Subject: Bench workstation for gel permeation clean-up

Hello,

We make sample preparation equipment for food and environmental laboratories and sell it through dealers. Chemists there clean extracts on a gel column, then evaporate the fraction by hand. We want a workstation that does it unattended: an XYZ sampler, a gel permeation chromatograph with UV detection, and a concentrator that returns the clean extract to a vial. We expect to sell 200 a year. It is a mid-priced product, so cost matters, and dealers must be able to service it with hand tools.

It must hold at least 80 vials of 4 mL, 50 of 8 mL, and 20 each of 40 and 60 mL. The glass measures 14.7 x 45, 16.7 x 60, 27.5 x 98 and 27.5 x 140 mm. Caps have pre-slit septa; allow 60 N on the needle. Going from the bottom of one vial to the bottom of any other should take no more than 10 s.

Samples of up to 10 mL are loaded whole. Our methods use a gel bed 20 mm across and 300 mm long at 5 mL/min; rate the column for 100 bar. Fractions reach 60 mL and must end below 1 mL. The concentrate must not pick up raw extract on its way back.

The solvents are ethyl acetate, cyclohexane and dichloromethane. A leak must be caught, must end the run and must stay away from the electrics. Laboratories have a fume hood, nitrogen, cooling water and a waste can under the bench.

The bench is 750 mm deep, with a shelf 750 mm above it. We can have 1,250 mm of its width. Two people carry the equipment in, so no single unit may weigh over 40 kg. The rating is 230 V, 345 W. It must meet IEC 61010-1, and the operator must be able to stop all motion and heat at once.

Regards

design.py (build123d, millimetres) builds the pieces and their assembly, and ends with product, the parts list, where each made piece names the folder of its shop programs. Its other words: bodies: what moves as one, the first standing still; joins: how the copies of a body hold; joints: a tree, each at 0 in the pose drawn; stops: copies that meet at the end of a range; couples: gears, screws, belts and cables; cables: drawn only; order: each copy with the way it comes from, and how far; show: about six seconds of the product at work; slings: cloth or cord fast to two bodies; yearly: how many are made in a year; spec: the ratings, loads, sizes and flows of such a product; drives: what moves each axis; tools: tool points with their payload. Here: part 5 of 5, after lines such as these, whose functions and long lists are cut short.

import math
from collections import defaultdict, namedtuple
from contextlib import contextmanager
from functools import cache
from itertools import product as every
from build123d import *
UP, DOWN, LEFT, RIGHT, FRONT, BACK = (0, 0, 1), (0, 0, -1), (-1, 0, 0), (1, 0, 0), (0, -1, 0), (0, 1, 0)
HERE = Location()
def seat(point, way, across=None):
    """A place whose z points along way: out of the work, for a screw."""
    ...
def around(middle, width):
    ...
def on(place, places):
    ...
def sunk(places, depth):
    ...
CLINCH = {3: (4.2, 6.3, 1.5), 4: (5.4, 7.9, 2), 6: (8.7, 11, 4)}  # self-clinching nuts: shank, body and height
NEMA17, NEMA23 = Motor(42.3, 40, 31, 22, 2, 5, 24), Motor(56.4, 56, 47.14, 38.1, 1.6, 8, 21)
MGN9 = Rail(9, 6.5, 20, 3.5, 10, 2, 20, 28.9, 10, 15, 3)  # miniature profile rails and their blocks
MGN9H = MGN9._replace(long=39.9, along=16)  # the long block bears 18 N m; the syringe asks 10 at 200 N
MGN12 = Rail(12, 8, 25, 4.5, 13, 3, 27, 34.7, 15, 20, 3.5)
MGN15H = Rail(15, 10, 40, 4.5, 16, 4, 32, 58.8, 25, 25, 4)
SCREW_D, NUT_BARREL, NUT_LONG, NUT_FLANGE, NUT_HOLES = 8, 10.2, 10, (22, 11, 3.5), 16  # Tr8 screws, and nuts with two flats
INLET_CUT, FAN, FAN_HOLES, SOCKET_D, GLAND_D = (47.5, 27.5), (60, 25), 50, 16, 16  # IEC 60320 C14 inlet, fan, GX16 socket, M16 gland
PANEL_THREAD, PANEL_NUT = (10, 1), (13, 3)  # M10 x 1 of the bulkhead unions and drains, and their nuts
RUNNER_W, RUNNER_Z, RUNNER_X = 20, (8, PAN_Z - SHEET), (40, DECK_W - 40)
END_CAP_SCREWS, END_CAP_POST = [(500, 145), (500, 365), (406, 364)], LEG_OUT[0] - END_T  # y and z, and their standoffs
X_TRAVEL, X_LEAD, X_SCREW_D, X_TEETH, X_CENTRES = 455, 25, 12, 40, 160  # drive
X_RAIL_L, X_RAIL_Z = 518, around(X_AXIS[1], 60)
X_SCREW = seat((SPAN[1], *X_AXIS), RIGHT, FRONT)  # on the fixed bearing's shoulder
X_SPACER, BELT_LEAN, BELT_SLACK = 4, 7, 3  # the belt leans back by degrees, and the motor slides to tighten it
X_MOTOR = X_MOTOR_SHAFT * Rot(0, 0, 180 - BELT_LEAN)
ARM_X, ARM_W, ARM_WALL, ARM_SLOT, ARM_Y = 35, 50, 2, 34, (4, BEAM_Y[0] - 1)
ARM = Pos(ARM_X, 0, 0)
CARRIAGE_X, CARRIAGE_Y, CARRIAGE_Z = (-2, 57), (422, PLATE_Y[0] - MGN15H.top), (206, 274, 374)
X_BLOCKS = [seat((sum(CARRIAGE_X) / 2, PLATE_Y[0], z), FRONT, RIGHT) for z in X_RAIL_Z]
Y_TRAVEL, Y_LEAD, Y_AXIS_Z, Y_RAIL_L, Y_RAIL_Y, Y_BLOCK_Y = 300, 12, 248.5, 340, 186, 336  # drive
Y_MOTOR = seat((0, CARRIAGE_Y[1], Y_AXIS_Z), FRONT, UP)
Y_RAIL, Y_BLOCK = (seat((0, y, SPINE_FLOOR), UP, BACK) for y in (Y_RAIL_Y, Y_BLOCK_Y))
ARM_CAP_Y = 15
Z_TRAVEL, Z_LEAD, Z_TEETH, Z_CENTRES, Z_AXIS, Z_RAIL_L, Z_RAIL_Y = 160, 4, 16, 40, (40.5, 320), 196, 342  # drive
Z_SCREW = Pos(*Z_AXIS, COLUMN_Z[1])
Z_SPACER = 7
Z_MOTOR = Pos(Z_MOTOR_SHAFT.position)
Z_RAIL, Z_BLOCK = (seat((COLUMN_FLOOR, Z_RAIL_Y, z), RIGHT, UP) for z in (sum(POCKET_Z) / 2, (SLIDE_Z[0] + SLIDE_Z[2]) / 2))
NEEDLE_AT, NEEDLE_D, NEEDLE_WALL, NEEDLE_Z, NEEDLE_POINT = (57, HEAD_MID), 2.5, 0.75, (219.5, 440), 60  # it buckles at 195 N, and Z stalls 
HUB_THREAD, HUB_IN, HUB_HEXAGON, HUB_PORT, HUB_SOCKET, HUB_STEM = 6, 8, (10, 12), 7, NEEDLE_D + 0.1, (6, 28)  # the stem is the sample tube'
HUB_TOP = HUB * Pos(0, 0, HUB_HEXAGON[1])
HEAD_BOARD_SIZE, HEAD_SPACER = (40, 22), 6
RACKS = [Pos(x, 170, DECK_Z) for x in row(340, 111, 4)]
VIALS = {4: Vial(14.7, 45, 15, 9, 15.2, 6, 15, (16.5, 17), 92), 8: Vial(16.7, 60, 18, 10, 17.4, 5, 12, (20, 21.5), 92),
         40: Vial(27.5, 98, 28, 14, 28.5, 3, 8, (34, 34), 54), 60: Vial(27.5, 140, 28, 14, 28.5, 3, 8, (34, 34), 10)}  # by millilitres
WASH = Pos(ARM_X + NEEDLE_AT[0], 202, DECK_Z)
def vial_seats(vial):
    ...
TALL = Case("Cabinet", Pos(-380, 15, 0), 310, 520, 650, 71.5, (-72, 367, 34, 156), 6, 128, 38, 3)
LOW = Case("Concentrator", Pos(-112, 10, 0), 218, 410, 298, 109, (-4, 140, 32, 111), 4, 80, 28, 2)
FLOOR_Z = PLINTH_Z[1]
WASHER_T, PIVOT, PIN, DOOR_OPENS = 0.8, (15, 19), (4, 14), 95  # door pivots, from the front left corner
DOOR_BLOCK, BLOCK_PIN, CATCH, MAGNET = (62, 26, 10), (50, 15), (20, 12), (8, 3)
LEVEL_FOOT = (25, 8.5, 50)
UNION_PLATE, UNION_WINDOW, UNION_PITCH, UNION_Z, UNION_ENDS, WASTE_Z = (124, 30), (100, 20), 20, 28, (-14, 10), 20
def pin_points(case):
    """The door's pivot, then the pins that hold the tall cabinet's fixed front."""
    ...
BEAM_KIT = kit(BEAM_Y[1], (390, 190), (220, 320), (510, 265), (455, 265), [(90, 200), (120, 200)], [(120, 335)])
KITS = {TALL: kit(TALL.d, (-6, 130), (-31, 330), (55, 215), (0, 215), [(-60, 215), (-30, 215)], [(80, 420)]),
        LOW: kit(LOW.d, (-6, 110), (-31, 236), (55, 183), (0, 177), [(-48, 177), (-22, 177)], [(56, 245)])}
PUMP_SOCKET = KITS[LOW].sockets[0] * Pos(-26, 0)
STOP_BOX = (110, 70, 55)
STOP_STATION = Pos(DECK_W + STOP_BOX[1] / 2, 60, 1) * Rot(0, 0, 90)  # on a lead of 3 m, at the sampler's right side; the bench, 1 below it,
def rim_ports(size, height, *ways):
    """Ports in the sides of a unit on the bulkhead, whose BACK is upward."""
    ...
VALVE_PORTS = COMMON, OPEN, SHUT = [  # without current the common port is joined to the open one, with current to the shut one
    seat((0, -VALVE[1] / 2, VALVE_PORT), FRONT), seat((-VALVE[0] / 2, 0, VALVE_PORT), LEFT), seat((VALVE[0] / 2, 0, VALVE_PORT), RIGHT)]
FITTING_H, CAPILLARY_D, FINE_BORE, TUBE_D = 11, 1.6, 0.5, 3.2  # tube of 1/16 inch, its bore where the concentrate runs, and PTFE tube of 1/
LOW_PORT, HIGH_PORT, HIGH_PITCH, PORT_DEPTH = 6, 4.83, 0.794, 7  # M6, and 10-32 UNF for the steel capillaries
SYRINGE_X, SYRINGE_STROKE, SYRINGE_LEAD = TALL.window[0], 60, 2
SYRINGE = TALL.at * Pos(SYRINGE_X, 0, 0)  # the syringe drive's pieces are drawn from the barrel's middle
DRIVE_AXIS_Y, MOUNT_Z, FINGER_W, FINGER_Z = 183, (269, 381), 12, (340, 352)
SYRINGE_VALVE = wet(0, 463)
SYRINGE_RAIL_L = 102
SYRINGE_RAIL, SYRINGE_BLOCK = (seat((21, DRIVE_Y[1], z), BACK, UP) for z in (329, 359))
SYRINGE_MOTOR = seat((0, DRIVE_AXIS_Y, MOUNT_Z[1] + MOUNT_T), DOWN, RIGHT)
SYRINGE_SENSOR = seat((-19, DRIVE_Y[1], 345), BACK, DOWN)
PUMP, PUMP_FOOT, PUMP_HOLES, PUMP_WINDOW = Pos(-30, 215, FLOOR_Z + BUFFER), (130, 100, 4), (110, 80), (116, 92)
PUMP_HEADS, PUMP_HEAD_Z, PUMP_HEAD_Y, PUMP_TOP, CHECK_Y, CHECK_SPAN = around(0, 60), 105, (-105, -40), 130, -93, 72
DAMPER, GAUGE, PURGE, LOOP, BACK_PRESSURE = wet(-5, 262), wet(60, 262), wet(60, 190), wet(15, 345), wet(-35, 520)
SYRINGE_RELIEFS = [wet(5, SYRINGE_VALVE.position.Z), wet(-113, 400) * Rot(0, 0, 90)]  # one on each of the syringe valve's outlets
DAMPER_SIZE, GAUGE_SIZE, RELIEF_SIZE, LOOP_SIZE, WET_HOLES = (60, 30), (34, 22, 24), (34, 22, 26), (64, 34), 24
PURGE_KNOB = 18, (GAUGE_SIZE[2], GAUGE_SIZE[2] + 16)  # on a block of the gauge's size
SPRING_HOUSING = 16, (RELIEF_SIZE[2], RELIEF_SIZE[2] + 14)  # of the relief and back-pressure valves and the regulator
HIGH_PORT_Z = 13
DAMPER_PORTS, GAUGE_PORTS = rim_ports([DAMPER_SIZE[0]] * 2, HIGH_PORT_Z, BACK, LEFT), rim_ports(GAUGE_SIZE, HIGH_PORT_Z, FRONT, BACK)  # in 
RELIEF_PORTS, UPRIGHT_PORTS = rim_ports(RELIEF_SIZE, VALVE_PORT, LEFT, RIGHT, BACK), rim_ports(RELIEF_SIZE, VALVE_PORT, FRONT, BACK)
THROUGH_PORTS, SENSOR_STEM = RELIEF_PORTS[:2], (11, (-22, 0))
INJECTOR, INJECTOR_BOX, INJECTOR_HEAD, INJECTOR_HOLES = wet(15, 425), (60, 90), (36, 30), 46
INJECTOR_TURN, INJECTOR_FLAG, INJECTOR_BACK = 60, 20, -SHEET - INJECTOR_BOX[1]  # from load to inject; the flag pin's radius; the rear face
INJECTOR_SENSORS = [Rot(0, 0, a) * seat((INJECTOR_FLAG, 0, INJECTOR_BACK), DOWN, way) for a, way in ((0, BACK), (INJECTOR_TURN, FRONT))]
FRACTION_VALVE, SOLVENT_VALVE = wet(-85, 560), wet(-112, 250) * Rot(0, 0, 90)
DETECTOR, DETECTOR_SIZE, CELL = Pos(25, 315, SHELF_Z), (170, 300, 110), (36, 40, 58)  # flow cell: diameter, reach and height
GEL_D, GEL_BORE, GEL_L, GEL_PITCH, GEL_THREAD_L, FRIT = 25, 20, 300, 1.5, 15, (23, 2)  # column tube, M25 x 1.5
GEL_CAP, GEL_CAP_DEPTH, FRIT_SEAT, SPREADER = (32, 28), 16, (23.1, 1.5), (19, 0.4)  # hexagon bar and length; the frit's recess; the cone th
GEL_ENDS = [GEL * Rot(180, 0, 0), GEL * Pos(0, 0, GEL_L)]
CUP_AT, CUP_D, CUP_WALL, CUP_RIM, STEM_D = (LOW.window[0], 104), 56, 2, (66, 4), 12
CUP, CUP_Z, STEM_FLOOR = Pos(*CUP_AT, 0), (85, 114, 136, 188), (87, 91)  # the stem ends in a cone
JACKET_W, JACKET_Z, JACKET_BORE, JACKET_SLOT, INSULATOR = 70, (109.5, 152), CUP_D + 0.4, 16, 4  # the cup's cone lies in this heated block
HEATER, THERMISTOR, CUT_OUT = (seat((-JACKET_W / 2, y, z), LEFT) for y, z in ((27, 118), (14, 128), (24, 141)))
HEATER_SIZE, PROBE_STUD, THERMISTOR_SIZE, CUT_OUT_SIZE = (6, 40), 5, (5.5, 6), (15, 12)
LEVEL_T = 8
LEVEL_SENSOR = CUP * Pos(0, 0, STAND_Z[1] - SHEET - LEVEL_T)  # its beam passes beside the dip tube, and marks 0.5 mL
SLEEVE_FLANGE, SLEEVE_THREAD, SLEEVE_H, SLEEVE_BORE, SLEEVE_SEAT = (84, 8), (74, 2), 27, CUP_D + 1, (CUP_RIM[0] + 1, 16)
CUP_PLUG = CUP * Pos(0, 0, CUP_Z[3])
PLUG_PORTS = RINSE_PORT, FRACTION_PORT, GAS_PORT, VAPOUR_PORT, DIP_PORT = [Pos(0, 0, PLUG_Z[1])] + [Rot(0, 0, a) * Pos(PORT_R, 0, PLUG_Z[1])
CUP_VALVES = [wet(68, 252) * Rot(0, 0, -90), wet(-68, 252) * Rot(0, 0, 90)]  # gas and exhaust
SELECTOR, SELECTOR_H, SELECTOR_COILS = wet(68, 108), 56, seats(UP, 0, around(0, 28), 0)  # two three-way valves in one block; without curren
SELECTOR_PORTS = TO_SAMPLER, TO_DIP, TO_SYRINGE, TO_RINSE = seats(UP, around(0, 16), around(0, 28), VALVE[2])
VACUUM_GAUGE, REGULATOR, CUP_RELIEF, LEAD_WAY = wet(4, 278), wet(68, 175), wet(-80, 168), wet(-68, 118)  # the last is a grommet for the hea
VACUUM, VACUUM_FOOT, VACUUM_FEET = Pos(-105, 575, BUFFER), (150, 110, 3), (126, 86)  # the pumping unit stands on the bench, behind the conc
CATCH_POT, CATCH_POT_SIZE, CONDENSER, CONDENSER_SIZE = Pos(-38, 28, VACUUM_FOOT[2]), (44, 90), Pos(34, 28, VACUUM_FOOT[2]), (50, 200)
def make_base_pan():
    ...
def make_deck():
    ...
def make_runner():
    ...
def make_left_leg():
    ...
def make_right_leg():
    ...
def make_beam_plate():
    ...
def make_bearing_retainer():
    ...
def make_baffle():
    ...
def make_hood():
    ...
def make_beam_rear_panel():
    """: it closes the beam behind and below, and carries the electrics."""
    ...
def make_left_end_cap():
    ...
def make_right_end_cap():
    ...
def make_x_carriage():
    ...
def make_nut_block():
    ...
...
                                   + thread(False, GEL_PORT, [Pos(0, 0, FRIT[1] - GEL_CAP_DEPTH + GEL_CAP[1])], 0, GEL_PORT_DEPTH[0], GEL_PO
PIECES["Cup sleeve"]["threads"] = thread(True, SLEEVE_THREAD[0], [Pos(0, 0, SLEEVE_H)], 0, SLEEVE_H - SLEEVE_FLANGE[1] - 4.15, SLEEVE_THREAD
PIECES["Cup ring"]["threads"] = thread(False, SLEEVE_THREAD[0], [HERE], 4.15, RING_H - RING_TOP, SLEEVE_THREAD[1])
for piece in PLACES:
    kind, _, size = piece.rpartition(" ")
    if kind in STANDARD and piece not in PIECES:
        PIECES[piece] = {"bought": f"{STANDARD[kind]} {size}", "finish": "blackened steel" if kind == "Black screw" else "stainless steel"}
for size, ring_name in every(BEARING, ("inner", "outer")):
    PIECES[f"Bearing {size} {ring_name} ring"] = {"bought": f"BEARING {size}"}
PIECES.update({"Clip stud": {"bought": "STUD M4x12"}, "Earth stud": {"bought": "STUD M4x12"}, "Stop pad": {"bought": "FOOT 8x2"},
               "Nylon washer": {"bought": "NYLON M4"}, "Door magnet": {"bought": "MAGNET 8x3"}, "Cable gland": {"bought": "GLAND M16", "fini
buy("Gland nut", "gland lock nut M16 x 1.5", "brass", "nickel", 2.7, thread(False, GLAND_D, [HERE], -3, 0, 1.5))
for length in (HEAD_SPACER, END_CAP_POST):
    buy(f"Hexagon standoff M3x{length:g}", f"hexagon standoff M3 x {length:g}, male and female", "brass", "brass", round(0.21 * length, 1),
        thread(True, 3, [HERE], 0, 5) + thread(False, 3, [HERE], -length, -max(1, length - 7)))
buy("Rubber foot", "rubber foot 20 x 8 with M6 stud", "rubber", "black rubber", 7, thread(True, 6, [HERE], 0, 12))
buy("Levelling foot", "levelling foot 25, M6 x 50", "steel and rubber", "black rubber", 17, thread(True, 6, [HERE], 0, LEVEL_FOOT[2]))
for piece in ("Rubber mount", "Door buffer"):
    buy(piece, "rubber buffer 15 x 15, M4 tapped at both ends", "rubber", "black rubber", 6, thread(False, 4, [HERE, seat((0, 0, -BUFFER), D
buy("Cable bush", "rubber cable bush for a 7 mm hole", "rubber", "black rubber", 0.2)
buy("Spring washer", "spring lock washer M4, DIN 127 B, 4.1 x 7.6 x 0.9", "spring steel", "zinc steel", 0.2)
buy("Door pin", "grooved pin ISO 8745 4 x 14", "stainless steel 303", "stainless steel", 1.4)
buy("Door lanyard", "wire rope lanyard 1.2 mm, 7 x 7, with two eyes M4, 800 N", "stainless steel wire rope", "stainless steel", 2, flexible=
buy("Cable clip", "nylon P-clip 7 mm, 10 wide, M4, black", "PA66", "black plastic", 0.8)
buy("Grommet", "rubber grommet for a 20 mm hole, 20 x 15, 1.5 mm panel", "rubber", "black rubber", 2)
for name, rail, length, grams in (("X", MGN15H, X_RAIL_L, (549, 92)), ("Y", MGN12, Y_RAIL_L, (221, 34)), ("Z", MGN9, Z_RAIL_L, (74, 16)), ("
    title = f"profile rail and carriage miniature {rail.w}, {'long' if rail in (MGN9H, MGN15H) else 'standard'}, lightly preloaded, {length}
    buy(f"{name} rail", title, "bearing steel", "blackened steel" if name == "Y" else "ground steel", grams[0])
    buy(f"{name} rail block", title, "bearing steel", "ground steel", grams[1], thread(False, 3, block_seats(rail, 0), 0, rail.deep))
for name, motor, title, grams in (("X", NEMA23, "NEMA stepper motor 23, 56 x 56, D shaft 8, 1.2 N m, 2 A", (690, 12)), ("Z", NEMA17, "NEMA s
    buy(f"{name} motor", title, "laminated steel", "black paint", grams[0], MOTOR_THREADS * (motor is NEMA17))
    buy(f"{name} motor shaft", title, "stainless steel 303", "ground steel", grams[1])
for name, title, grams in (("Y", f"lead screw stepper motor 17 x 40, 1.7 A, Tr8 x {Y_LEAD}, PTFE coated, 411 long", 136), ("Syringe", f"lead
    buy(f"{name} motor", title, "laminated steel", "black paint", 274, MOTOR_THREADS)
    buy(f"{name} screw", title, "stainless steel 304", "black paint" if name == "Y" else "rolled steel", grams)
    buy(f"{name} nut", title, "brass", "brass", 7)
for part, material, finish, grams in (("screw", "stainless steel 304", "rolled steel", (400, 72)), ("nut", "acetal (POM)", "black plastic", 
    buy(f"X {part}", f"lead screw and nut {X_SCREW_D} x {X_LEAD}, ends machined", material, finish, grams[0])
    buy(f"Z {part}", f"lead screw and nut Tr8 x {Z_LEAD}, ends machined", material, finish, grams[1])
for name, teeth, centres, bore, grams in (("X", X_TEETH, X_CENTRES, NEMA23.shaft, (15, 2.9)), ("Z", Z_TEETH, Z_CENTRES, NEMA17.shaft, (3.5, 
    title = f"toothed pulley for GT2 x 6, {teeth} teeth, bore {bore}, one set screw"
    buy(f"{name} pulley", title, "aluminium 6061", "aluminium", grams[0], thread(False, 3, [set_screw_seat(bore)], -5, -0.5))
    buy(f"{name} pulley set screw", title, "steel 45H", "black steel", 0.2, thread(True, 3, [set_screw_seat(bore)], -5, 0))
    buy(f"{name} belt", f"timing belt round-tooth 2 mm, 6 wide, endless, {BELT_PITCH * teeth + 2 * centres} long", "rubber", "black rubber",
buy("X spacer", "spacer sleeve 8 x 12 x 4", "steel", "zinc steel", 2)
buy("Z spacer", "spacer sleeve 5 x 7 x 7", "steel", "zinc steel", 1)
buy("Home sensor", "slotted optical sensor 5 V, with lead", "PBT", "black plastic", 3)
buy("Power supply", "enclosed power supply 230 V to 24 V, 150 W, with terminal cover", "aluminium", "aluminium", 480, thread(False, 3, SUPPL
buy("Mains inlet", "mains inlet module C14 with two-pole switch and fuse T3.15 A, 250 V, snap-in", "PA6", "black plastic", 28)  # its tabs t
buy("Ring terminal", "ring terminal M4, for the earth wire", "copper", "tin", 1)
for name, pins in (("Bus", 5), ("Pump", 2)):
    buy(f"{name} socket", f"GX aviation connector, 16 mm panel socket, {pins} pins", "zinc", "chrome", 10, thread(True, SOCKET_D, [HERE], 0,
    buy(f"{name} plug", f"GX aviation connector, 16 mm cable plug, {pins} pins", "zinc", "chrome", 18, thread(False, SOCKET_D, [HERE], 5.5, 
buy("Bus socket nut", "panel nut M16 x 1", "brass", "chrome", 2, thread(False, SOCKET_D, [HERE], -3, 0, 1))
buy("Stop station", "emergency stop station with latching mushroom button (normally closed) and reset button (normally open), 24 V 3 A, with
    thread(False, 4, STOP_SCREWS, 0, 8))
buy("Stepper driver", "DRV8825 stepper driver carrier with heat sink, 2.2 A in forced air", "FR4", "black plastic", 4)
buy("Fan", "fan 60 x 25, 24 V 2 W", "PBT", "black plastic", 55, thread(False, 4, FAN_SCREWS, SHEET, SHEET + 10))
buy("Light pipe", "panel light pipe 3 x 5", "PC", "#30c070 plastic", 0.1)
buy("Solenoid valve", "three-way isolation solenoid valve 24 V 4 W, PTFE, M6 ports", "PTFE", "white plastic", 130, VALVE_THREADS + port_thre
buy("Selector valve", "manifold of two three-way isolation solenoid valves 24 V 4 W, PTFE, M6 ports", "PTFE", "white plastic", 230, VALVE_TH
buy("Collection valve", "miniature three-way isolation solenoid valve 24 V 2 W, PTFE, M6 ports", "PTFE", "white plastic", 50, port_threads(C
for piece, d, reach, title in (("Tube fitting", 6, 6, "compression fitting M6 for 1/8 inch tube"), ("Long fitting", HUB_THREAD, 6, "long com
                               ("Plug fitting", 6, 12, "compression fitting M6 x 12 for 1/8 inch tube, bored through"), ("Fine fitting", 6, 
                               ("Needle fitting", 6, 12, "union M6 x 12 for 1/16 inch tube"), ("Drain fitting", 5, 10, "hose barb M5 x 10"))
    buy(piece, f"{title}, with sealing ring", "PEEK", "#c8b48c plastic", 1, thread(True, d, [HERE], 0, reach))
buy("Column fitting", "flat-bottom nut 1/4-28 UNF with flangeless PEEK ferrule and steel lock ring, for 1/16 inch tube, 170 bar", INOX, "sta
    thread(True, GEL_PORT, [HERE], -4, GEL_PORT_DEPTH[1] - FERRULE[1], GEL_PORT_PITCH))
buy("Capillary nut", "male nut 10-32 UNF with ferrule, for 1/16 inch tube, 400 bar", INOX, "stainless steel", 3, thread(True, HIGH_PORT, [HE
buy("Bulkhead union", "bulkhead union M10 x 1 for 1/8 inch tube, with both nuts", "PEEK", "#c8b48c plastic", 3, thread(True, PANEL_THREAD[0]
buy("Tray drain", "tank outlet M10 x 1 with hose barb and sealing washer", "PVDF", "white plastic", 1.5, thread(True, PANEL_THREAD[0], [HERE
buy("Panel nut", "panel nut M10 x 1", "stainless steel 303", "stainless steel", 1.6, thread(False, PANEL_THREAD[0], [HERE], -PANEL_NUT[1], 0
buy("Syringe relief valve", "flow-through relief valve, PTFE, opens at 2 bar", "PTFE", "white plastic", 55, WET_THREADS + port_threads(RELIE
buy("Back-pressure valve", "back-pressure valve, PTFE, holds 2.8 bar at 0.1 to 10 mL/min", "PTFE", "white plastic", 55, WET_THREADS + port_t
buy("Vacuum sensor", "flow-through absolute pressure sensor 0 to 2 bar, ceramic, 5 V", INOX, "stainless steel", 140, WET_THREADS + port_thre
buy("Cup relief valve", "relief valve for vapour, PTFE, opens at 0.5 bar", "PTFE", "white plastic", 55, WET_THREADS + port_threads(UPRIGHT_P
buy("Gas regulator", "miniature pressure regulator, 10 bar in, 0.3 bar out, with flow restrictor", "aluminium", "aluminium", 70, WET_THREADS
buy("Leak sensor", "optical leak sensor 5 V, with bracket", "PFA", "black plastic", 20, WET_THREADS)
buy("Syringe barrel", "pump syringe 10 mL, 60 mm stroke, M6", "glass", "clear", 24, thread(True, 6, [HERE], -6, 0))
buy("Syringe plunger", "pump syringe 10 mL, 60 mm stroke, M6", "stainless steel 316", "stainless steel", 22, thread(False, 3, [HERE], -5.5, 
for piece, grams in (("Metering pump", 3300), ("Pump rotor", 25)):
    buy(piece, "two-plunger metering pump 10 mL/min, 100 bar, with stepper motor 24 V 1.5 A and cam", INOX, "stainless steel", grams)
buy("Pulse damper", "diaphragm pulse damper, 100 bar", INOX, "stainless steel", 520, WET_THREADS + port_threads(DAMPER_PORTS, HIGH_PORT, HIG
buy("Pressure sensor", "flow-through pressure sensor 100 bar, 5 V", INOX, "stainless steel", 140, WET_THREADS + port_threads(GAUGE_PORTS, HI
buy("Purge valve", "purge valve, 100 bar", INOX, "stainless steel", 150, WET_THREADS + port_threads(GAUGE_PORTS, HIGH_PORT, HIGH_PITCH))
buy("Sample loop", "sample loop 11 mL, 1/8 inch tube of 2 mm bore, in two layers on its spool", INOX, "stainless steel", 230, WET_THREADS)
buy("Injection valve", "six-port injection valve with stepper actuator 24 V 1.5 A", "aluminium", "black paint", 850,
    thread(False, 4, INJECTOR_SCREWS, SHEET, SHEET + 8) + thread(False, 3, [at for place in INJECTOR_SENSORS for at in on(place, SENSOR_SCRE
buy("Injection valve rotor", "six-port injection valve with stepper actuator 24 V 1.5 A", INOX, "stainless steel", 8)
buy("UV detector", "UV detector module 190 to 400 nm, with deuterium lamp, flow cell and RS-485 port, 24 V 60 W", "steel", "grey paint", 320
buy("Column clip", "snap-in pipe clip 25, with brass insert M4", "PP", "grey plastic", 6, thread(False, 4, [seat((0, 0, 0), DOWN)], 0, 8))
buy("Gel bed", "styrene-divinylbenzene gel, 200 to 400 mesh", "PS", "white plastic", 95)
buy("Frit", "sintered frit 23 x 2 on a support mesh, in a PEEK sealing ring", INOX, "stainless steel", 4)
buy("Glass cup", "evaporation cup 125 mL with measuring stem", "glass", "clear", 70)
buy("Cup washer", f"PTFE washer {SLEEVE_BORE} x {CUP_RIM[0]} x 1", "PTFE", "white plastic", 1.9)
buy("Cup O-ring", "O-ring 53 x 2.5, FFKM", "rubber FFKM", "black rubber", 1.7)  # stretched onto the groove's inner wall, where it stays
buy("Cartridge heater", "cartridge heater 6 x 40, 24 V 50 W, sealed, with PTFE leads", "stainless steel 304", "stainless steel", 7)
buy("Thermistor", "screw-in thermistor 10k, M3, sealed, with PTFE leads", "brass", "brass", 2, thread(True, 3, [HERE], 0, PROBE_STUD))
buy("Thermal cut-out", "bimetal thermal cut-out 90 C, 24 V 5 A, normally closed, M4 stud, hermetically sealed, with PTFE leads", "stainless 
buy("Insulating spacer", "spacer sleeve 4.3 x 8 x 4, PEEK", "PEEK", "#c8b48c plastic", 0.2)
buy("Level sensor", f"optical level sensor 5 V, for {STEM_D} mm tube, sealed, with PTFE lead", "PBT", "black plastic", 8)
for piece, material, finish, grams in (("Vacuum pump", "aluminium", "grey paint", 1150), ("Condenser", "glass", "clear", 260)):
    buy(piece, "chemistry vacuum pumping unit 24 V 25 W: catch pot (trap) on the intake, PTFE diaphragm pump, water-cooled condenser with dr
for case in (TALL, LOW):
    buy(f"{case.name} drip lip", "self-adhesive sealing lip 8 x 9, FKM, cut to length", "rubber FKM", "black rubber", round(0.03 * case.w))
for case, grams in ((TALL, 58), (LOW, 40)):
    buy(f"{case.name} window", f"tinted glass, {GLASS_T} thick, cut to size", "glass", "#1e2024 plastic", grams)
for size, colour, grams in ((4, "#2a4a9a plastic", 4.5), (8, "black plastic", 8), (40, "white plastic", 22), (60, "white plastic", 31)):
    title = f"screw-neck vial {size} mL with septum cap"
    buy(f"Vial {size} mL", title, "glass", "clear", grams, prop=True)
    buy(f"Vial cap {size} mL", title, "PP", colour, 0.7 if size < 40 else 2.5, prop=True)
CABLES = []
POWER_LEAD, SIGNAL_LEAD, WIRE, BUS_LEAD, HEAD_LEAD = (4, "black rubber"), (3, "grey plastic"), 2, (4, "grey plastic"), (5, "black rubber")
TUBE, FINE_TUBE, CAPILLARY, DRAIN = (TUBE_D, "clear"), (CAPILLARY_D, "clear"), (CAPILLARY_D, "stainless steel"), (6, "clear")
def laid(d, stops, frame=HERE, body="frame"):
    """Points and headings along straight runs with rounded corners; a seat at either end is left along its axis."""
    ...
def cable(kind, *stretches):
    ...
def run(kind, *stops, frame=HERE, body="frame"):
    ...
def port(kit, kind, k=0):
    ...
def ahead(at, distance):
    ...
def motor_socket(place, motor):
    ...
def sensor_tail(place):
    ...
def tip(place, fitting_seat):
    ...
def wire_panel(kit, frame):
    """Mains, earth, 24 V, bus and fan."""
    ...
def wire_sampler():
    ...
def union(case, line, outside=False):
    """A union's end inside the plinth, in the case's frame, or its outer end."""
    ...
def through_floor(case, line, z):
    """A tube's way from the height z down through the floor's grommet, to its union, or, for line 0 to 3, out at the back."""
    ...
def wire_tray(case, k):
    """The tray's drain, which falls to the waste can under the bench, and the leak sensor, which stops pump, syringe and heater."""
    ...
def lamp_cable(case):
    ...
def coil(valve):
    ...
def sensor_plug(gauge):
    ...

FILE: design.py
def wire_cabinet():
    kit, at, drive = KITS[TALL], TALL.at, Pos(SYRINGE_X, 0)
    wire_panel(kit, at)
    lamp_cable(TALL)
    wire_tray(TALL, 5)
    load, inject = (sensor_tail(INJECTOR * place) for place in INJECTOR_SENSORS)
    for kind, socket, *stops in (
            (POWER_LEAD, ("motor", 0), (-110, 230, 440), motor_socket(drive * SYRINGE_MOTOR, NEMA17)),
            (POWER_LEAD, ("motor", 1), (-30, 420, 300), (-30, 300, 110), PUMP * seat((0, 28.5, 40), BACK)),
            (POWER_LEAD, ("motor", 2), INJECTOR * seat((0, -INJECTOR_BOX[0] / 2, -70), FRONT)),
            (SIGNAL_LEAD, ("sensor", 0), PUMP * seat((0, 34, PUMP_TOP + 6), BACK)),
            (SIGNAL_LEAD, ("sensor", 1), sensor_plug(GAUGE)),
            (SIGNAL_LEAD, ("sensor", 2), (-115, 230, 358), (-115, 162.5, 366), sensor_tail(drive * SYRINGE_SENSOR)),
            (SIGNAL_LEAD, ("sensor", 3), load),
            (SIGNAL_LEAD, ("sensor", 4), (-30, 290, 440), inject),
            (POWER_LEAD, ("output", 0), coil(drive * SYRINGE_VALVE)),
            (POWER_LEAD, ("output", 1), (-135, 300, 440), (-135, 215, 560), coil(FRACTION_VALVE)),
            (POWER_LEAD, ("output", 2), coil(SOLVENT_VALVE)),
            (POWER_LEAD, ("detector", 0), (135, 470, 350), (135, 484, 542), DETECTOR * seat((30, DETECTOR_SIZE[1] / 2, 40), BACK))):
        run(kind, port(kit, *socket), *stops, frame=at)
    below, above = ([PUMP * seat((x, CHECK_Y, PUMP_HEAD_Z + way[2] * CHECK_SPAN / 2), way) for x in PUMP_HEADS] for way in (DOWN, UP))
    tips = lambda place, ports: [tip(place, at) for at in ports]
    purge, gauge, damper, loop = tips(PURGE, GAUGE_PORTS), tips(GAUGE, GAUGE_PORTS), tips(DAMPER, DAMPER_PORTS), on(LOOP, rim_ports([LOOP_SIZE[0]] * 2, HIGH_PORT_Z, BACK, RIGHT))
    ports, cell = on(INJECTOR, INJECTOR_PORTS), [DETECTOR * seat((x, -DETECTOR_SIZE[1] / 2 - CELL[1], CELL[2]), FRONT) for x in (8, -8)]
    ends = [end * Pos(0, 0, GEL_CAP[1] + FRIT[1] - GEL_CAP_DEPTH + FITTING_H) for end in GEL_ENDS]
    for stops in ((above[0], (-30, 122, 216.4), (-30, 122, 131.6), below[1]),
                  (above[1], (30, 126, 216.4), (30, 137, 161.6), purge[0]),
                  (purge[1], (60, 104, 218.4), (60, 104, 233.6), gauge[0]),  # each is looped, so that its ends spring into their ports
                  (gauge[1], (60, 104, 290.4), (-5, 104, 309.4), damper[0]),
                  (damper[1], (-52.4, 102, 280), (-10, 100, 360), ports[5]),
                  (ports[4], (9.5, 107.6, 390), loop[0]),
                  (loop[1], (54, 107.6, 435), ports[1]),
                  (ports[0], (86, 107.6, 425), (86, 122, 158.6), ends[0]),
                  (ends[1], (80, 118.6, 530), cell[0])):
        run(CAPILLARY, *stops, frame=at)
    floor = lambda line, z: through_floor(TALL, line, z)
    (sampling, rinsing), back_pressure = (tips(place, RELIEF_PORTS) for place in SYRINGE_RELIEFS), tips(BACK_PRESSURE, THROUGH_PORTS)
    for stops in ((cell[1], (5.8, 104, 520), back_pressure[1]),  # the cell stays 2.8 bar above the cup's vacuum, so nothing outgasses or boils in it
                  (back_pressure[0].position, (FRACTION_VALVE.position.X, *tuple(back_pressure[0].position)[1:]), tip(FRACTION_VALVE, COMMON).position),
                  (tip(FRACTION_VALVE, OPEN), (-125.8, 70, 530), *floor(0, 500)),  # the eluate goes to waste until the valve is switched
                  (tip(FRACTION_VALVE, SHUT), (-44.2, 80, 545), *floor("fraction", 520)),
                  (tip(drive * SYRINGE_VALVE, SHUT).position, sampling[0].position),  # the syringe reaches loop and needle past one relief valve
                  (sampling[1], (45.8, 88, 463), (4, 88, 448), ports[3]),
                  (sampling[2], (5, 90, 497.8), *floor(1, 480)),
                  (ports[2], *floor("sample", 425)),
                  (tip(drive * SYRINGE_VALVE, OPEN), rinsing[1]),  # and solvent and concentrator past the other
                  (rinsing[0], (-100, 102, 330), (-100, 102, 280), (-72.2, 102, 250), tip(SOLVENT_VALVE, COMMON)),
                  (rinsing[2], (-143, 100, 390), (-138, 78, 210), *floor(3, 180)),
                  (tip(SOLVENT_VALVE, OPEN), (-112, 92, 170), (-60, 84, 112), *floor("rinsing solvent", 100)),
                  (tip(SOLVENT_VALVE, SHUT), (-112, 70, 290.8), *floor("syringe", 250)),
                  (below[0], *floor("eluent", 110)),
                  (PURGE * rim_ports(GAUGE_SIZE, HIGH_PORT_Z, RIGHT)[0], (89.8, 100, 160), *floor(2, 130))):
        run(TUBE, *stops, frame=at)


def wire_concentrator():
    kit, at, (gas, exhaust) = KITS[LOW], LOW.at, CUP_VALVES
    wire_panel(kit, at)
    lamp_cable(LOW)
    wire_tray(LOW, 2)
    x, y, z = LEAD_WAY.position
    way_in = lambda dx, dz, front: [(x + dx, y + 60, z + dz), (x + dx, front, z + dz)]
    for kind, socket, *stops in (
            *((POWER_LEAD, ("output", k), (valve.position.X, 215, valve.position.Z / 2 + 125), coil(valve)) for k, valve in enumerate(CUP_VALVES + on(SELECTOR, SELECTOR_COILS))),
            (POWER_LEAD, ("output", 4), (-20, 355, 200), (PUMP_SOCKET.position.X, 355, 177), ahead(PUMP_SOCKET, 7.5)),
            (SIGNAL_LEAD, ("sensor", 0), *way_in(-4, 0, 118), CUP * THERMISTOR * Pos(0, 0, THERMISTOR_SIZE[1])),
            (SIGNAL_LEAD, ("sensor", 1), *way_in(0, -4, 116), (x + 20, 116, 100), LEVEL_SENSOR * seat((-13, 12, LEVEL_T / 2), LEFT)),
            (SIGNAL_LEAD, ("sensor", 3), (-40, 300, 270), sensor_plug(VACUUM_GAUGE))):
        run(kind, port(kit, *socket), *stops, frame=at)
    # the heater's circuit: from VM through the cut-out to the heater, and back to the switched pin
    pair = lambda place, pitch: [Pos(0, 0, dz) * place for dz in around(0, pitch)]
    heater, cut_out = pair(CUP * HEATER, 3.2), pair(CUP * CUT_OUT * Pos(0, 0, CUT_OUT_SIZE[1]), 8)
    plus, switched = (port(kit, "output", 5) * Pos(dx, 0) for dx in around(0, 2.5))
    red, black = (WIRE, "red plastic"), (WIRE, "black plastic")
    run(red, plus, *way_in(0, 4, cut_out[1].position.Y), (x, *tuple(cut_out[1].position)[1:]), cut_out[1].position, frame=at)
    run(red, cut_out[0].position, ahead(cut_out[0], 8), ahead(heater[1], CUT_OUT_SIZE[1] + 8), heater[1].position, frame=at)
    run(black, switched, *way_in(4, -1.6, heater[0].position.Y), heater[0].position, frame=at)
    # The lid's five tubes lie in loops, which let the cup out through the door.
    (rinse, fraction, gas_in, vapour, dip), floor = [tip(CUP_PLUG, place) for place in PLUG_PORTS], lambda line, z: through_floor(LOW, line, z)
    regulator, relief, gauge = ([tip(place, at) for at in ports] for place, ports in ((REGULATOR, UPRIGHT_PORTS), (CUP_RELIEF, UPRIGHT_PORTS), (VACUUM_GAUGE, THROUGH_PORTS)))
    for stops in ((regulator[0], (86, 104, 142), (70, 72, 142), *floor("nitrogen", 110)),
                  (regulator[1].position, tip(gas, SHUT).position),
                  (tip(gas, COMMON), (28.2, 104, 252), (44.8, 104, 278), gauge[1]),  # the gauge stands in the clean gas line, and always reads the cup
                  (gauge[0], (-36.8, 96, 274), (92, 88, 262), (92, 116, 230), (30, 112, 230), gas_in),
                  (tip(gas, OPEN), (50, 104, 292), (-98, 104, 286), (-98, 112, 202.8), relief[1]),  # while no gas is let in, the cup is open to its relief valve
                  (relief[0], (-84, 62, 126), (-72, 62, 72), *floor(0, 72)),
                  (vapour, (-36, 56, 232), (-92, 56, 238), (-92, 98, 246), (-28.2, 98, 252), tip(exhaust, COMMON)),
                  (tip(exhaust, OPEN), (-66, 76, 205), (-66, 68, 110), (10, 58, 100), *floor("vent", 92)),  # without current the cup is vented
                  (tip(exhaust, SHUT), (-56, 118, 294), (-20, 70, 288), *floor("vapour", 280)),
                  (tip(SELECTOR, TO_SYRINGE), *floor("syringe", 80)),
                  (tip(SELECTOR, TO_RINSE), (99, 84, 122), (99, 84, 200), (97, 52, 236), (24, 54, 232), rinse)):
        run(TUBE, *stops, frame=at)
    run(FINE_TUBE, tip(SELECTOR, TO_DIP), (44, 84, 122), (48, 78, 222), (-50, 68, 214), (-50, 86, 223.4), dip, frame=at)
    # The fraction's tube goes on through the lid, and ends far from the vapour port.
    cable(TUBE, laid(TUBE[0], [ahead(fraction, -70), ahead(fraction, 12.8), (91, 98, 222), (90, 58, 190), *floor("fraction", 150)], at))


def wire_bench():
    """What lies behind the modules. Free ends go to the solvent bottles, the waste can, the fume hood, and the nitrogen and cooling water."""
    end = lambda case, line: union(case, line, True)
    for k, line in enumerate(("syringe", "fraction")):
        run(TUBE, end(TALL, line), (-218 + 6 * k, 580 + 6 * k, UNION_Z), (-218 + 6 * k, 470 + 6 * k, UNION_Z), end(LOW, line))
    for line in ("rinsing solvent", "eluent"):
        run(TUBE, end(TALL, line).position, ahead(end(TALL, line), 60))
    for line, x, y in (("vent", -14, 500), ("nitrogen", -9, 490)):
        run(TUBE, end(LOW, line), (x, y, 8), (x, 630, 2))
    pot, pump, trap = (sunk(on(place, barbs), -BARB[1]) for place, barbs in ((VACUUM, POT_BARBS), (VACUUM, PUMP_BARBS), (VACUUM * CONDENSER, CONDENSER_BARBS)))
    run(TUBE, end(LOW, "vapour"), (-150, 500, 132.8), pot[0])
    run(TUBE, pot[1], (-110, 560, 132.8), pump[0])
    run(TUBE, pump[1], (-21.2, 560, 117.8), trap[1])
    for k, barb in enumerate((trap[0], *trap[2:])):
        x, y, z = ahead(barb, 24)
        run(DRAIN, barb, (x, y + 45 + 8 * k, z), (x, y + 70 + 10 * k, 3))
    plug = lambda frame, socket: frame * socket * seat((0, 0, -39), DOWN)
    plugs = [plug(frame, socket) for frame, kit in ((TALL.at, KITS[TALL]), (LOW.at, KITS[LOW]), (HERE, BEAM_KIT)) for socket in kit.sockets]
    run(BUS_LEAD, plugs[0], (-440, 638, 150), (-440, 638, 10), (STOP_STATION.position.X, 638, 10), STOP_STATION * seat((STOP_BOX[0] / 2, 0, 20), RIGHT))
    run(BUS_LEAD, plugs[1], (-210, 590, 200), (-210, 490, 190), plugs[2])
    run(BUS_LEAD, plugs[3], (-14, 480, 177), (-10, 568, 195), plugs[4])
    run(POWER_LEAD, plug(LOW.at, PUMP_SOCKET), (-186, 520, 90), VACUUM * seat((-63, -26, 28), LEFT))


wire_sampler()
wire_cabinet()
wire_concentrator()
wire_bench()


def copies(piece, shape):
    return [place * shape for place in PLACES[piece]]


if __name__ == "__main__":
    assembly = Compound(children=[
        *copies("Base pan", make_base_pan()),  # Base pan
        *copies("Runner", make_runner()),  # Runner
        *copies("Deck", make_deck()),  # Deck
        *copies("Left leg", make_left_leg()),  # Left leg
        *copies("Bearing retainer", make_bearing_retainer()),  # Bearing retainer
        *copies("Beam plate", make_beam_plate()),  # Beam plate
        *copies("Baffle", make_baffle()),  # Baffle
        *copies("X carriage", make_x_carriage()),  # X carriage
        *copies("Nut block", make_nut_block()),  # Nut block
        *copies("Right leg", make_right_leg()),  # Right leg
        *copies("Hood", make_hood()),  # Hood
        *copies("Arm spine", make_arm_spine()),  # Arm spine
        *copies("Y carriage", make_y_carriage()),  # Y carriage
        *copies("Arm sleeve", make_arm_sleeve()),  # Arm sleeve
        *copies("Arm cap", make_arm_cap()),  # Arm cap
        *copies("Head bracket", make_head_bracket()),  # Head bracket
        *copies("Z column", make_z_column()),  # Z column
        *copies("Z slide", make_z_slide()),  # Z slide
        *copies("Top plate", make_top_plate()),  # Top plate
        *copies("Column cover", make_column_cover()),  # Column cover
        *copies("Needle holder", make_needle_holder()),  # Needle holder
        *copies("Stripper foot", make_stripper_foot()),  # Stripper foot
        *copies("Head board", make_head_board()),  # Head board
        *copies("Head cover", make_head_cover()),  # Head cover
        *copies("Head cap", make_head_cap()),  # Head cap
        *copies("Needle hub", make_needle_hub()),  # Needle hub
        *copies("Needle", make_needle()),  # Needle
        *copies("Beam rear panel", make_beam_rear_panel()),  # Beam rear panel
        *copies("Controller board", make_controller_board()),  # Controller board
        *copies("Left end cap", make_left_end_cap()),  # Left end cap
        *copies("Right end cap", make_right_end_cap()),  # Right end cap
        *copies("Wash block", make_wash_block()),  # Wash block
        *copies("Rack floor", make_rack_floor()),  # Rack floor
        *copies("Long rack leg", make_long_rack_leg()),  # Long rack leg
        *copies("Short rack post", make_short_rack_post()),  # Short rack post
        *copies("Rack plate 90", make_rack_plate_90()),  # Rack plate 90
        *copies("Rack plate 60", make_rack_plate_60()),  # Rack plate 60
        *copies("Middle rack leg", make_middle_rack_leg()),  # Middle rack leg
        *copies("Middle rack post", make_middle_rack_post()),  # Middle rack post
        *copies("Rack plate 24", make_rack_plate_24()),  # Rack plate 24
        *copies("Short rack leg", make_short_rack_leg()),  # Short rack leg
        *copies("Long rack post", make_long_rack_post()),  # Long rack post
        *copies("Concentrator floor", make_concentrator_floor()),  # Concentrator floor
        *copies("Union plate", make_union_plate()),  # Union plate
        *copies("Concentrator lamp board", make_concentrator_lamp_board()),  # Concentrator lamp board
        *copies("Concentrator plinth", make_concentrator_plinth()),  # Concentrator plinth
        *copies("Concentrator drip tray", make_concentrator_drip_tray()),  # Concentrator drip tray
        *copies("Concentrator bulkhead", make_concentrator_bulkhead()),  # Concentrator bulkhead
        *copies("Cup stand", make_cup_stand()),  # Cup stand
        *copies("Heating jacket", make_heating_jacket()),  # Heating jacket
        *copies("Cup sleeve", make_cup_sleeve()),  # Cup sleeve
        *copies("Cup plug", make_cup_plug()),  # Cup plug
        *copies("Rinse needle", make_rinse_needle()),  # Rinse needle
        *copies("Dip tube", make_dip_tube()),  # Dip tube
        *copies("Cup ring", make_cup_ring()),  # Cup ring
        *copies("Concentrator side", make_concentrator_side()),  # Concentrator side
        *copies("Concentrator frame", make_concentrator_frame()),  # Concentrator frame
        *copies("Concentrator rear", make_concentrator_rear()),  # Concentrator rear
        *copies("Concentrator top", make_concentrator_top()),  # Concentrator top
        *copies("Concentrator door", make_concentrator_door()),  # Concentrator door
        *copies("Door block", make_door_block()),  # Door block
        *copies("Stay block", make_stay_block()),  # Stay block
        *copies("Catch block", make_catch_block()),  # Catch block
        *copies("Concentrator cap", make_concentrator_cap()),  # Concentrator cap
        *copies("Cabinet floor", make_cabinet_floor()),  # Cabinet floor
        *copies("Cabinet lamp board", make_cabinet_lamp_board()),  # Cabinet lamp board
        *copies("Cabinet plinth", make_cabinet_plinth()),  # Cabinet plinth
        *copies("Cabinet drip tray", make_cabinet_drip_tray()),  # Cabinet drip tray
        *copies("Cabinet bulkhead", make_cabinet_bulkhead()),  # Cabinet bulkhead
        *copies("Syringe plate", make_syringe_plate()),  # Syringe plate
        *copies("Syringe pusher", make_syringe_pusher()),  # Syringe pusher
        *copies("Slot strip", make_slot_strip()),  # Slot strip
        *copies("Syringe motor mount", make_syringe_motor_mount()),  # Syringe motor mount
        *copies("Syringe bearing mount", make_syringe_bearing_mount()),  # Syringe bearing mount
        *copies("Column tube", make_column_tube()),  # Column tube
        *copies("Column cap", make_column_cap()),  # Column cap
        *copies("Pump cover", make_pump_cover()),  # Pump cover
        *copies("Shelf rail", make_shelf_rail()),  # Shelf rail
        *copies("Detector shelf", make_detector_shelf()),  # Detector shelf
        *copies("Cabinet side", make_cabinet_side()),  # Cabinet side
        *copies("Cabinet frame", make_cabinet_frame()),  # Cabinet frame
        *copies("Cabinet rear", make_cabinet_rear()),  # Cabinet rear
        *copies("Cabinet top", make_cabinet_top()),  # Cabinet top
        *copies("Cabinet door", make_cabinet_door()),  # Cabinet door
        *copies("Window reveal", make_window_reveal()),  # Window reveal
        *copies("Fixed front", make_fixed_front()),  # Fixed front
        *copies("Cabinet cap", make_cabinet_cap()),  # Cabinet cap
        *copies("Back-pressure valve", port_block(RELIEF_SIZE, SPRING_HOUSING, THROUGH_PORTS)),  # Back-pressure valve
        *copies("Bearing 608 inner ring", inner_ring("608")),  # Bearing 608 inner ring
        *copies("Bearing 608 outer ring", outer_ring("608")),  # Bearing 608 outer ring
        *copies("Bearing 684 inner ring", inner_ring("684")),  # Bearing 684 inner ring
        *copies("Bearing 684 outer ring", outer_ring("684")),  # Bearing 684 outer ring
        *copies("Bearing 695 inner ring", inner_ring("695")),  # Bearing 695 inner ring
        *copies("Bearing 695 outer ring", outer_ring("695")),  # Bearing 695 outer ring
        *copies("Black screw M3x8", button_screw(3, 8)),  # Black screw M3x8
        *copies("Black screw M4x8", button_screw(4, 8)),  # Black screw M4x8
        *copies("Bulkhead union", bulkhead_union()),  # Bulkhead union
        *copies("Bus plug", bus_plug()),  # Bus plug
        *copies("Bus socket nut", nut(SOCKET_D, 19, 3)),  # Bus socket nut
        *copies("Bus socket", bus_socket()),  # Bus socket
        *copies("Button screw M3x10", button_screw(3, 10)),  # Button screw M3x10
        *copies("Button screw M3x12", button_screw(3, 12)),  # Button screw M3x12
        *copies("Button screw M3x5", button_screw(3, 5)),  # Button screw M3x5
        *copies("Button screw M3x6", button_screw(3, 6)),  # Button screw M3x6
        *copies("Button screw M3x8", button_screw(3, 8)),  # Button screw M3x8
        *copies("Button screw M4x10", button_screw(4, 10)),  # Button screw M4x10
        *copies("Button screw M4x12", button_screw(4, 12)),  # Button screw M4x12
        *copies("Button screw M4x16", button_screw(4, 16)),  # Button screw M4x16
        *copies("Button screw M4x6", button_screw(4, 6)),  # Button screw M4x6
        *copies("Button screw M4x8", button_screw(4, 8)),  # Button screw M4x8
        *copies("Cabinet drip lip", drip_lip(TALL)),  # Cabinet drip lip
        *copies("Cabinet window", window_glass(TALL)),  # Cabinet window
        *copies("Cable bush", cable_bush()),  # Cable bush
        *copies("Cable clip", p_clip()),  # Cable clip
        *copies("Cable gland", gland()),  # Cable gland
        *copies("Cap screw M3x10", cap_screw(3, 10)),  # Cap screw M3x10
        *copies("Cap screw M3x12", cap_screw(3, 12)),  # Cap screw M3x12
        *copies("Cap screw M3x16", cap_screw(3, 16)),  # Cap screw M3x16
        *copies("Cap screw M3x20", cap_screw(3, 20)),  # Cap screw M3x20
        *copies("Cap screw M3x25", cap_screw(3, 25)),  # Cap screw M3x25
        *copies("Cap screw M3x30", cap_screw(3, 30)),  # Cap screw M3x30
        *copies("Cap screw M3x8", cap_screw(3, 8)),  # Cap screw M3x8
        *copies("Cap screw M4x12", cap_screw(4, 12)),  # Cap screw M4x12
        *copies("Cap screw M4x30", cap_screw(4, 30)),  # Cap screw M4x30
        *copies("Cap screw M5x20", cap_screw(5, 20)),  # Cap screw M5x20
        *copies("Cap screw M5x25", cap_screw(5, 25)),  # Cap screw M5x25
        *copies("Cap screw M6x30", cap_screw(6, 30)),  # Cap screw M6x30
        *copies("Capillary nut", fitting(HIGH_PORT, CAPILLARY_D)),  # Capillary nut
        *copies("Cartridge heater", ring(0, *HEATER_SIZE)),  # Cartridge heater
        *copies("Clinch nut M3", clinch_nut(3)),  # Clinch nut M3
        *copies("Clinch nut M4", clinch_nut(4)),  # Clinch nut M4
        *copies("Clinch nut M6", clinch_nut(6)),  # Clinch nut M6
        *copies("Clip stud", dowel(4, 12)),  # Clip stud
        *copies("Collection valve", collection_valve()),  # Collection valve
        *copies("Column clip", pipe_clip()),  # Column clip
        *copies("Column fitting", column_fitting()),  # Column fitting
        *copies("Concentrator drip lip", drip_lip(LOW)),  # Concentrator drip lip
        *copies("Concentrator window", window_glass(LOW)),  # Concentrator window
        *copies("Condenser", condenser()),  # Condenser

        *copies("Countersunk screw M3x10", countersunk_screw(10)),  # Countersunk screw M3x10
        *copies("Cup O-ring", o_ring()),  # Cup O-ring
        *copies("Cup relief valve", port_block(RELIEF_SIZE, SPRING_HOUSING, UPRIGHT_PORTS)),  # Cup relief valve
        *copies("Cup washer", ring(SLEEVE_BORE, CUP_RIM[0], 1)),  # Cup washer
        *copies("Dome nut M4", dome_nut()),  # Dome nut M4
        *copies("Door buffer", rubber_mount()),  # Door buffer
        *copies("Door lanyard", lanyard()),  # Door lanyard
        *copies("Door magnet", ring(0, *MAGNET)),  # Door magnet
        *copies("Door pin", dowel(*PIN)),  # Door pin
        *copies("Dowel 2.5x20", dowel(2.5, 20)),  # Dowel 2.5x20
        *copies("Dowel 2.5x30", dowel(2.5, 30)),  # Dowel 2.5x30
        *copies("Dowel 3x12", dowel(3, 12)),  # Dowel 3x12
        *copies("Dowel 3x16", dowel(3, 16)),  # Dowel 3x16
        *copies("Dowel 4x16", dowel(4, 16)),  # Dowel 4x16
        *copies("Dowel 4x20", dowel(4, 20)),  # Dowel 4x20
        *copies("Drain fitting", fitting(5, 3, 10)),  # Drain fitting
        *copies("Earth stud", dowel(4, 12)),  # Earth stud
        *copies("Fan", fan()),  # Fan
        *copies("Fine fitting", fitting(6, CAPILLARY_D)),  # Fine fitting
        *copies("Frit", ring(0, *FRIT)),  # Frit
        *copies("Gas regulator", port_block(RELIEF_SIZE, SPRING_HOUSING, UPRIGHT_PORTS)),  # Gas regulator
        *copies("Gel bed", ring(0, GEL_BORE - 0.4, GEL_L)),  # Gel bed
        *copies("Gland nut", nut(GLAND_D, 19, 3)),  # Gland nut
        *copies("Glass cup", glass_cup()),  # Glass cup
        *copies("Grommet", grommet()),  # Grommet
        *copies("Hexagon standoff M3x16", hex_standoff(END_CAP_POST)),  # Hexagon standoff M3x16
        *copies("Hexagon standoff M3x6", hex_standoff(HEAD_SPACER)),  # Hexagon standoff M3x6
        *copies("Home sensor", home_sensor()),  # Home sensor
        *copies("Injection valve rotor", injection_rotor()),  # Injection valve rotor
        *copies("Injection valve", injection_valve()),  # Injection valve
        *copies("Insulating spacer", ring(4.3, 8, INSULATOR)),  # Insulating spacer
        *copies("Leak sensor", leak_sensor()),  # Leak sensor
        *copies("Level sensor", level_sensor()),  # Level sensor
        *copies("Levelling foot", stud_foot(*LEVEL_FOOT)),  # Levelling foot
        *copies("Light pipe", light_pipe()),  # Light pipe
        *copies("Lock nut M5", lock_nut()),  # Lock nut M5
        *copies("Long fitting", fitting(HUB_THREAD, TUBE_D, nose=HUB_STEM)),  # Long fitting
        *copies("Mains inlet", mains_inlet()),  # Mains inlet
        *copies("Metering pump", metering_pump()),  # Metering pump
        *copies("Needle fitting", fitting(6, CAPILLARY_D, 12)),  # Needle fitting
        *copies("Nut M4", nut(4)),  # Nut M4
        *copies("Nut M6", nut(6)),  # Nut M6
        *copies("Nylon washer", ring(4.3, 9, WASHER_T)),  # Nylon washer
        *copies("Panel nut", nut(PANEL_THREAD[0], *PANEL_NUT)),  # Panel nut
        *copies("Plug fitting", fitting(6, TUBE_D, 12)),  # Plug fitting
        *copies("Power supply", power_supply()),  # Power supply
        *copies("Pressure sensor", port_block(GAUGE_SIZE, SENSOR_STEM, GAUGE_PORTS, HIGH_PORT)),  # Pressure sensor
        *copies("Pulse damper", damper()),  # Pulse damper
        *copies("Pump plug", bus_plug()),  # Pump plug
        *copies("Pump rotor", pump_rotor()),  # Pump rotor
        *copies("Pump socket", bus_socket()),  # Pump socket
        *copies("Purge valve", port_block(GAUGE_SIZE, PURGE_KNOB, GAUGE_PORTS, HIGH_PORT)),  # Purge valve
        *copies("Ring terminal", ring_terminal()),  # Ring terminal
        *copies("Rubber foot", stud_foot(RUNNER_W, RUNNER_Z[0], 12)),  # Rubber foot
        *copies("Rubber mount", rubber_mount()),  # Rubber mount
        *copies("Sample loop", sample_loop()),  # Sample loop
        *copies("Selector valve", selector_valve()),  # Selector valve
        *copies("Set screw M3x6", set_screw(3, 6)),  # Set screw M3x6
        *copies("Solenoid valve", solenoid_valve()),  # Solenoid valve
        *copies("Spring washer", ring(4.1, 7.6, 0.9)),  # Spring washer
        *copies("Standoff M3x10", ring(3, CLINCH[3][0], 10)),  # Standoff M3x10
        *copies("Standoff M3x20", ring(3, CLINCH[3][0], 20)),  # Standoff M3x20
        *copies("Stepper driver", stepper_driver()),  # Stepper driver
        *copies("Stop pad", stop_pad()),  # Stop pad
        *copies("Stop station", stop_station()),  # Stop station
        *copies("Syringe barrel", syringe_barrel()),  # Syringe barrel
        *copies("Syringe motor", stepper(NEMA17, SCREW_D)),  # Syringe motor
        *copies("Syringe nut", tr8_nut()),  # Syringe nut
        *copies("Syringe plunger", syringe_plunger()),  # Syringe plunger
        *copies("Syringe rail block", rail_block(MGN9H)),  # Syringe rail block
        *copies("Syringe rail", profile_rail(MGN9H, SYRINGE_RAIL_L)),  # Syringe rail
        *copies("Syringe relief valve", port_block(RELIEF_SIZE, SPRING_HOUSING, RELIEF_PORTS)),  # Syringe relief valve
        *copies("Syringe screw", motor_screw(MOUNT_Z[1] - MOUNT_Z[0])),  # Syringe screw
        *copies("Thermal cut-out", heat_probe(4, *CUT_OUT_SIZE)),  # Thermal cut-out
        *copies("Thermistor", heat_probe(3, *THERMISTOR_SIZE)),  # Thermistor
        *copies("Tray drain", tray_drain_fitting()),  # Tray drain
        *copies("Tube fitting", fitting(6, TUBE_D)),  # Tube fitting
        *copies("UV detector", detector()),  # UV detector
        *copies("Vacuum pump", vacuum_pump()),  # Vacuum pump
        *copies("Vacuum sensor", port_block(GAUGE_SIZE, SENSOR_STEM, THROUGH_PORTS)),  # Vacuum sensor
        *copies("Vial 4 mL", vial_glass(VIALS[4])),  # Vial 4 mL
        *copies("Vial 40 mL", vial_glass(VIALS[40])),  # Vial 40 mL
        *copies("Vial 60 mL", vial_glass(VIALS[60])),  # Vial 60 mL
        *copies("Vial 8 mL", vial_glass(VIALS[8])),  # Vial 8 mL
        *copies("Vial cap 4 mL", vial_cap(VIALS[4])),  # Vial cap 4 mL
        *copies("Vial cap 40 mL", vial_cap(VIALS[40])),  # Vial cap 40 mL
        *copies("Vial cap 60 mL", vial_cap(VIALS[60])),  # Vial cap 60 mL
        *copies("Vial cap 8 mL", vial_cap(VIALS[8])),  # Vial cap 8 mL
        *copies("Washer M5", ring(5.3, 10, 1)),  # Washer M5
        *copies("X belt", belt(X_TEETH, X_CENTRES)),  # X belt
        *copies("X motor shaft", motor_shaft(NEMA23)),  # X motor shaft
        *copies("X motor", stepper(NEMA23, NEMA23.shaft)),  # X motor
        *copies("X nut", x_nut()),  # X nut
        *copies("X pulley set screw", pulley_set_screw(NEMA23.shaft)),  # X pulley set screw
        *copies("X pulley", pulley(X_TEETH, NEMA23.shaft, 18)),  # X pulley
        *copies("X rail block", rail_block(MGN15H)),  # X rail block
        *copies("X rail", profile_rail(MGN15H, X_RAIL_L)),  # X rail
        *copies("X screw", x_screw()),  # X screw
        *copies("X spacer", ring(8, 12, X_SPACER)),  # X spacer
        *copies("Y motor", stepper(NEMA17, SCREW_D)),  # Y motor
        *copies("Y nut", tr8_nut()),  # Y nut
        *copies("Y rail block", rail_block(MGN12)),  # Y rail block
        *copies("Y rail", profile_rail(MGN12, Y_RAIL_L)),  # Y rail
        *copies("Y screw", motor_screw(CARRIAGE_Y[1] - ARM_CAP_Y)),  # Y screw
        *copies("Z belt", belt(Z_TEETH, Z_CENTRES)),  # Z belt
        *copies("Z motor shaft", motor_shaft(NEMA17)),  # Z motor shaft
        *copies("Z motor", stepper(NEMA17, NEMA17.shaft)),  # Z motor
        *copies("Z nut", tr8_nut()),  # Z nut
        *copies("Z pulley set screw", pulley_set_screw(NEMA17.shaft)),  # Z pulley set screw
        *copies("Z pulley", pulley(Z_TEETH, NEMA17.shaft, 13)),  # Z pulley
        *copies("Z rail block", rail_block(MGN9)),  # Z rail block
        *copies("Z rail", profile_rail(MGN9, Z_RAIL_L)),  # Z rail
        *copies("Z screw", z_screw()),  # Z screw
        *copies("Z spacer", ring(5, 7, Z_SPACER)),  # Z spacer
    ])


TIP = [ARM_X + NEEDLE_AT[0], NEEDLE_AT[1], NEEDLE_Z[0]]


def joint(name, kind, parent, place, way=None, travel=None, moves=None, **more):
    return {"name": name, "type": kind, "on": parent, "moves": moves or name, "at": xyz(place.position), "axis": xyz(way or axis_of(place)),
            **({"range": [0, travel]} if travel else {}), **more}


def door_joint(case, magnet):
    return joint(f"{case.name.lower()} door", "hinge", "frame", case.at * Pos(*pin_points(case)[0], FLOOR_Z), DOWN, DOOR_OPENS, holds_by=[magnet, f"{case.name} frame-1"])


def screw_couple(name, slide, lead):
    return {"follows": f"{name} screw", "drive": slide, "ratio": 360 / lead, "between": [f"{name} screw-1", f"{name} nut-1"], "unit": True}


def over(rack, size, column, line):
    """Where X and Y stand when the needle is over a vial."""
    spot = (RACKS[rack] * vial_seats(VIALS[size])[column * VIALS[size].rows + line]).position
    return {"X": spot.X - TIP[0], "Y": TIP[1] - spot.Y}


product = {
    "name": "Gel permeation clean-up workstation with concentrator and XYZ sampler",
    "yearly": 200,
    "pieces": PIECES,
    "bodies": dict(BODIES),
    "joins": JOINS,
    "joints": [
        joint("X", "slide", "frame", ARM * X_BLOCKS[0], RIGHT, X_TRAVEL, "arm"),
        joint("Y", "slide", "arm", ARM * Y_BLOCK, FRONT, Y_TRAVEL, "head"),
        joint("Z", "slide", "head", ARM * Z_BLOCK, DOWN, Z_TRAVEL, "needle"),
        joint("syringe", "slide", "frame", SYRINGE * SYRINGE_BLOCK, DOWN, SYRINGE_STROKE, "plunger"),
        joint("valve", "hinge", "frame", TALL.at * INJECTOR, travel=INJECTOR_TURN, moves="valve rotor"),
        joint("pump", "hinge", "frame", TALL.at * PUMP * Pos(0, 0, PUMP_TOP), moves="pump rotor"),
        joint("X screw", "hinge", "frame", X_SCREW, LEFT),
        joint("X motor shaft", "hinge", "frame", X_MOTOR, LEFT),
        joint("Y screw", "hinge", "arm", ARM * Y_MOTOR, BACK),
        joint("Z screw", "hinge", "head", ARM * Z_SCREW, UP),
        joint("Z motor shaft", "hinge", "head", ARM * Z_MOTOR, UP),
        joint("Syringe screw", "hinge", "frame", SYRINGE * SYRINGE_MOTOR, UP),
        door_joint(LOW, "Door magnet-1"),
        door_joint(TALL, "Door magnet-2"),
    ],
    "stops": [
        {"joint": "X", "at": 0, "between": ["X carriage-1", "Stop pad-1"]}, {"joint": "X", "at": X_TRAVEL, "between": ["X carriage-1", "Stop pad-2"]},
        {"joint": "Y", "at": 0, "between": ["Y carriage-1", "Stop pad-3"]}, {"joint": "Y", "at": Y_TRAVEL, "between": ["Y carriage-1", "Stop pad-4"]},
        {"joint": "Z", "at": 0, "between": ["Z slide-1", "Stop pad-6"]}, {"joint": "Z", "at": Z_TRAVEL, "between": ["Z slide-1", "Stop pad-5"]},
        {"joint": "syringe", "at": 0, "between": ["Syringe pusher-1", "Stop pad-7"]}, {"joint": "syringe", "at": SYRINGE_STROKE, "between": ["Syringe pusher-1", "Stop pad-8"]},
        *[{"joint": f"{case.name.lower()} door", "at": 0, "between": [f"{case.name} door-1", f"Door buffer-{k}"]} for k, case in enumerate((LOW, TALL), 1)],
    ],
    "slings": [[f"Door lanyard-{k}", "frame", f"{case.name.lower()} door"] for k, case in enumerate((LOW, TALL), 1)],  # taut when the door is open
    "couples": [
        screw_couple("X", "X", X_LEAD), screw_couple("Y", "Y", Y_LEAD), screw_couple("Z", "Z", Z_LEAD), screw_couple("Syringe", "syringe", SYRINGE_LEAD),
        *[{"follows": f"{name} motor shaft", "drive": f"{name} screw", "between": [f"{name} pulley-2", f"{name} pulley-1"], "belt": f"{name} belt-1"} for name in "XZ"],
    ],
    "drives": [
        {"joint": "X", "by": ["X motor-1", "X motor shaft-1"], "rated": 50, "peak": 100, "speed": 200},
        {"joint": "Y", "by": ["Y motor-1", "Y screw-1"], "rated": 40, "peak": 80, "speed": 150},
        {"joint": "Z", "by": ["Z motor-1", "Z motor shaft-1"], "rated": 60, "peak": 120, "speed": 50},
        {"joint": "syringe", "by": ["Syringe motor-1", "Syringe screw-1"], "rated": 200, "peak": 300, "speed": 10},
        {"joint": "valve", "by": ["Injection valve-1", "Injection valve rotor-1"], "rated": 1.5, "peak": 2, "speed": 300},
        {"joint": "pump", "by": ["Metering pump-1", "Pump rotor-1"], "rated": 0.6, "peak": 1.2, "speed": 600},
    ],
    "tools": [{"on": "Needle-1", "at": TIP, "payload_kg": 0.3}],
    # Rails, alike in all three modules: 230 V from the inlet (switch, fuse T3.15 A) to the supply; its 24 V, 6.25 A through an 8 A fuse to the
    # controller, the fan and the 5 V, 0.5 A regulator; VM, the same 24 V behind the stop relay and a transistor in series
    # with it, both rated 10 A, to the detector's socket, the six outputs and the three drivers. These have heat sinks and stand in the fan's air; none is set over 1.5 A, and the
    # controller reads their fault line.
    # Sampler, 60 W: motors 0 X (1.5 A, 135 N), 1 Y (1.5 A, 95 N, by the rolling loop), 2 Z (0.9 A, stalls at 140 N, by hose and head board);
    #   output 0 collection valve (by hose and head board); sensors 1 Z, 2 Y, 3 X home; fan. Z returns to its home switch after every dip,
    #   where a lost step stops the run.
    # Cabinet, 140 W: motors 0 syringe (1.1 A, stalls at 300 N), 1 pump (1.5 A), 2 injection valve (1.5 A); outputs 0 syringe valve, 1 fraction valve,
    #   2 solvent valve; detector (2.5 A and RS-485, by which its lamp, wavelength and zero are set and its signal is read);
    #   sensors 0 pump disc, 1 pressure, 2 syringe home, 3 load, 4 inject, 5 leak; fan; lamps.
    # Concentrator, 95 W: outputs 0 gas, 1 exhaust, 2 selector (sampler or cup), 3 selector (dip tube or rinse), 4 vacuum pump (1 A, by the pump
    #   socket), 5 heater (2.1 A, through its cut-out); sensors 0 thermistor, 1 level, 2 leak, 3 vacuum; fan; lamps. The controller pulses the pump
    #   to hold the pressure at which the solvent boils at 40 C, and ends the run if that isn't reached, or if the cup doesn't come back to the air's.
    # Each has its own lead to that socket; the other sockets stay spare. There are no brakes and no encoders.
    # The bus (RS-485, stop and reset) runs from the stop station through all modules; the sampler's free socket takes the PC's adapter.
    # Each relay holds itself in through the stop button's closed contact. Once it has dropped, only the reset button pulls it in again. It closes
    # without current; the transistor then charges VM at 2.4 A, and only after that is the detector's lamp lit. The stop line also shuts that transistor and disables the drivers, without the
    # processor. This reads the line, the relay's contact and VM: it ends the run, won't start if either switch has stuck, and homes its axes first.
    "cables": CABLES,
    "order": STEPS[0],
    "show": [
        {"move": over(3, 60, 1, 1), "seconds": 1.4},
        {"move": {"Z": 150}, "seconds": 0.7},
        {"move": {"syringe": 55, "pump": 360}, "seconds": 0.7},
        {"move": {"Z": 0, "valve": 60}, "seconds": 0.7},
        {"move": {**over(1, 8, 2, 8), "pump": 720}, "seconds": 0.8},
        {"move": {"Z": 60, "valve": 0}, "seconds": 0.4},
        {"move": {"Z": 0, "syringe": 30}, "seconds": 0.4},
        {"move": {"X": 0, "Y": TIP[1] - WASH.position.Y}, "seconds": 0.7},
        {"move": {"Z": 130, "syringe": 0}, "seconds": 0.6},
    ],
    "spec": {"size": [1185, None, 650], "grams": 64000,
             "volts": 230, "watts": 345, "hot": {"Heating jacket-1": 70, "Cartridge heater-1": 120},
             "loads": [{"on": "Needle holder-1", "newtons": 60, "way": UP}, {"in": "Column tube-1", "bar": 100}],
             "flows": [{"of": "solvent", "bar": 2, "in": [*TIP[:2], HUB_TOP.position.Z + HUB_STEM[1] - 4], "out": [*TIP[:2], TIP[2] + 6], "bore": 0.8}]},
}
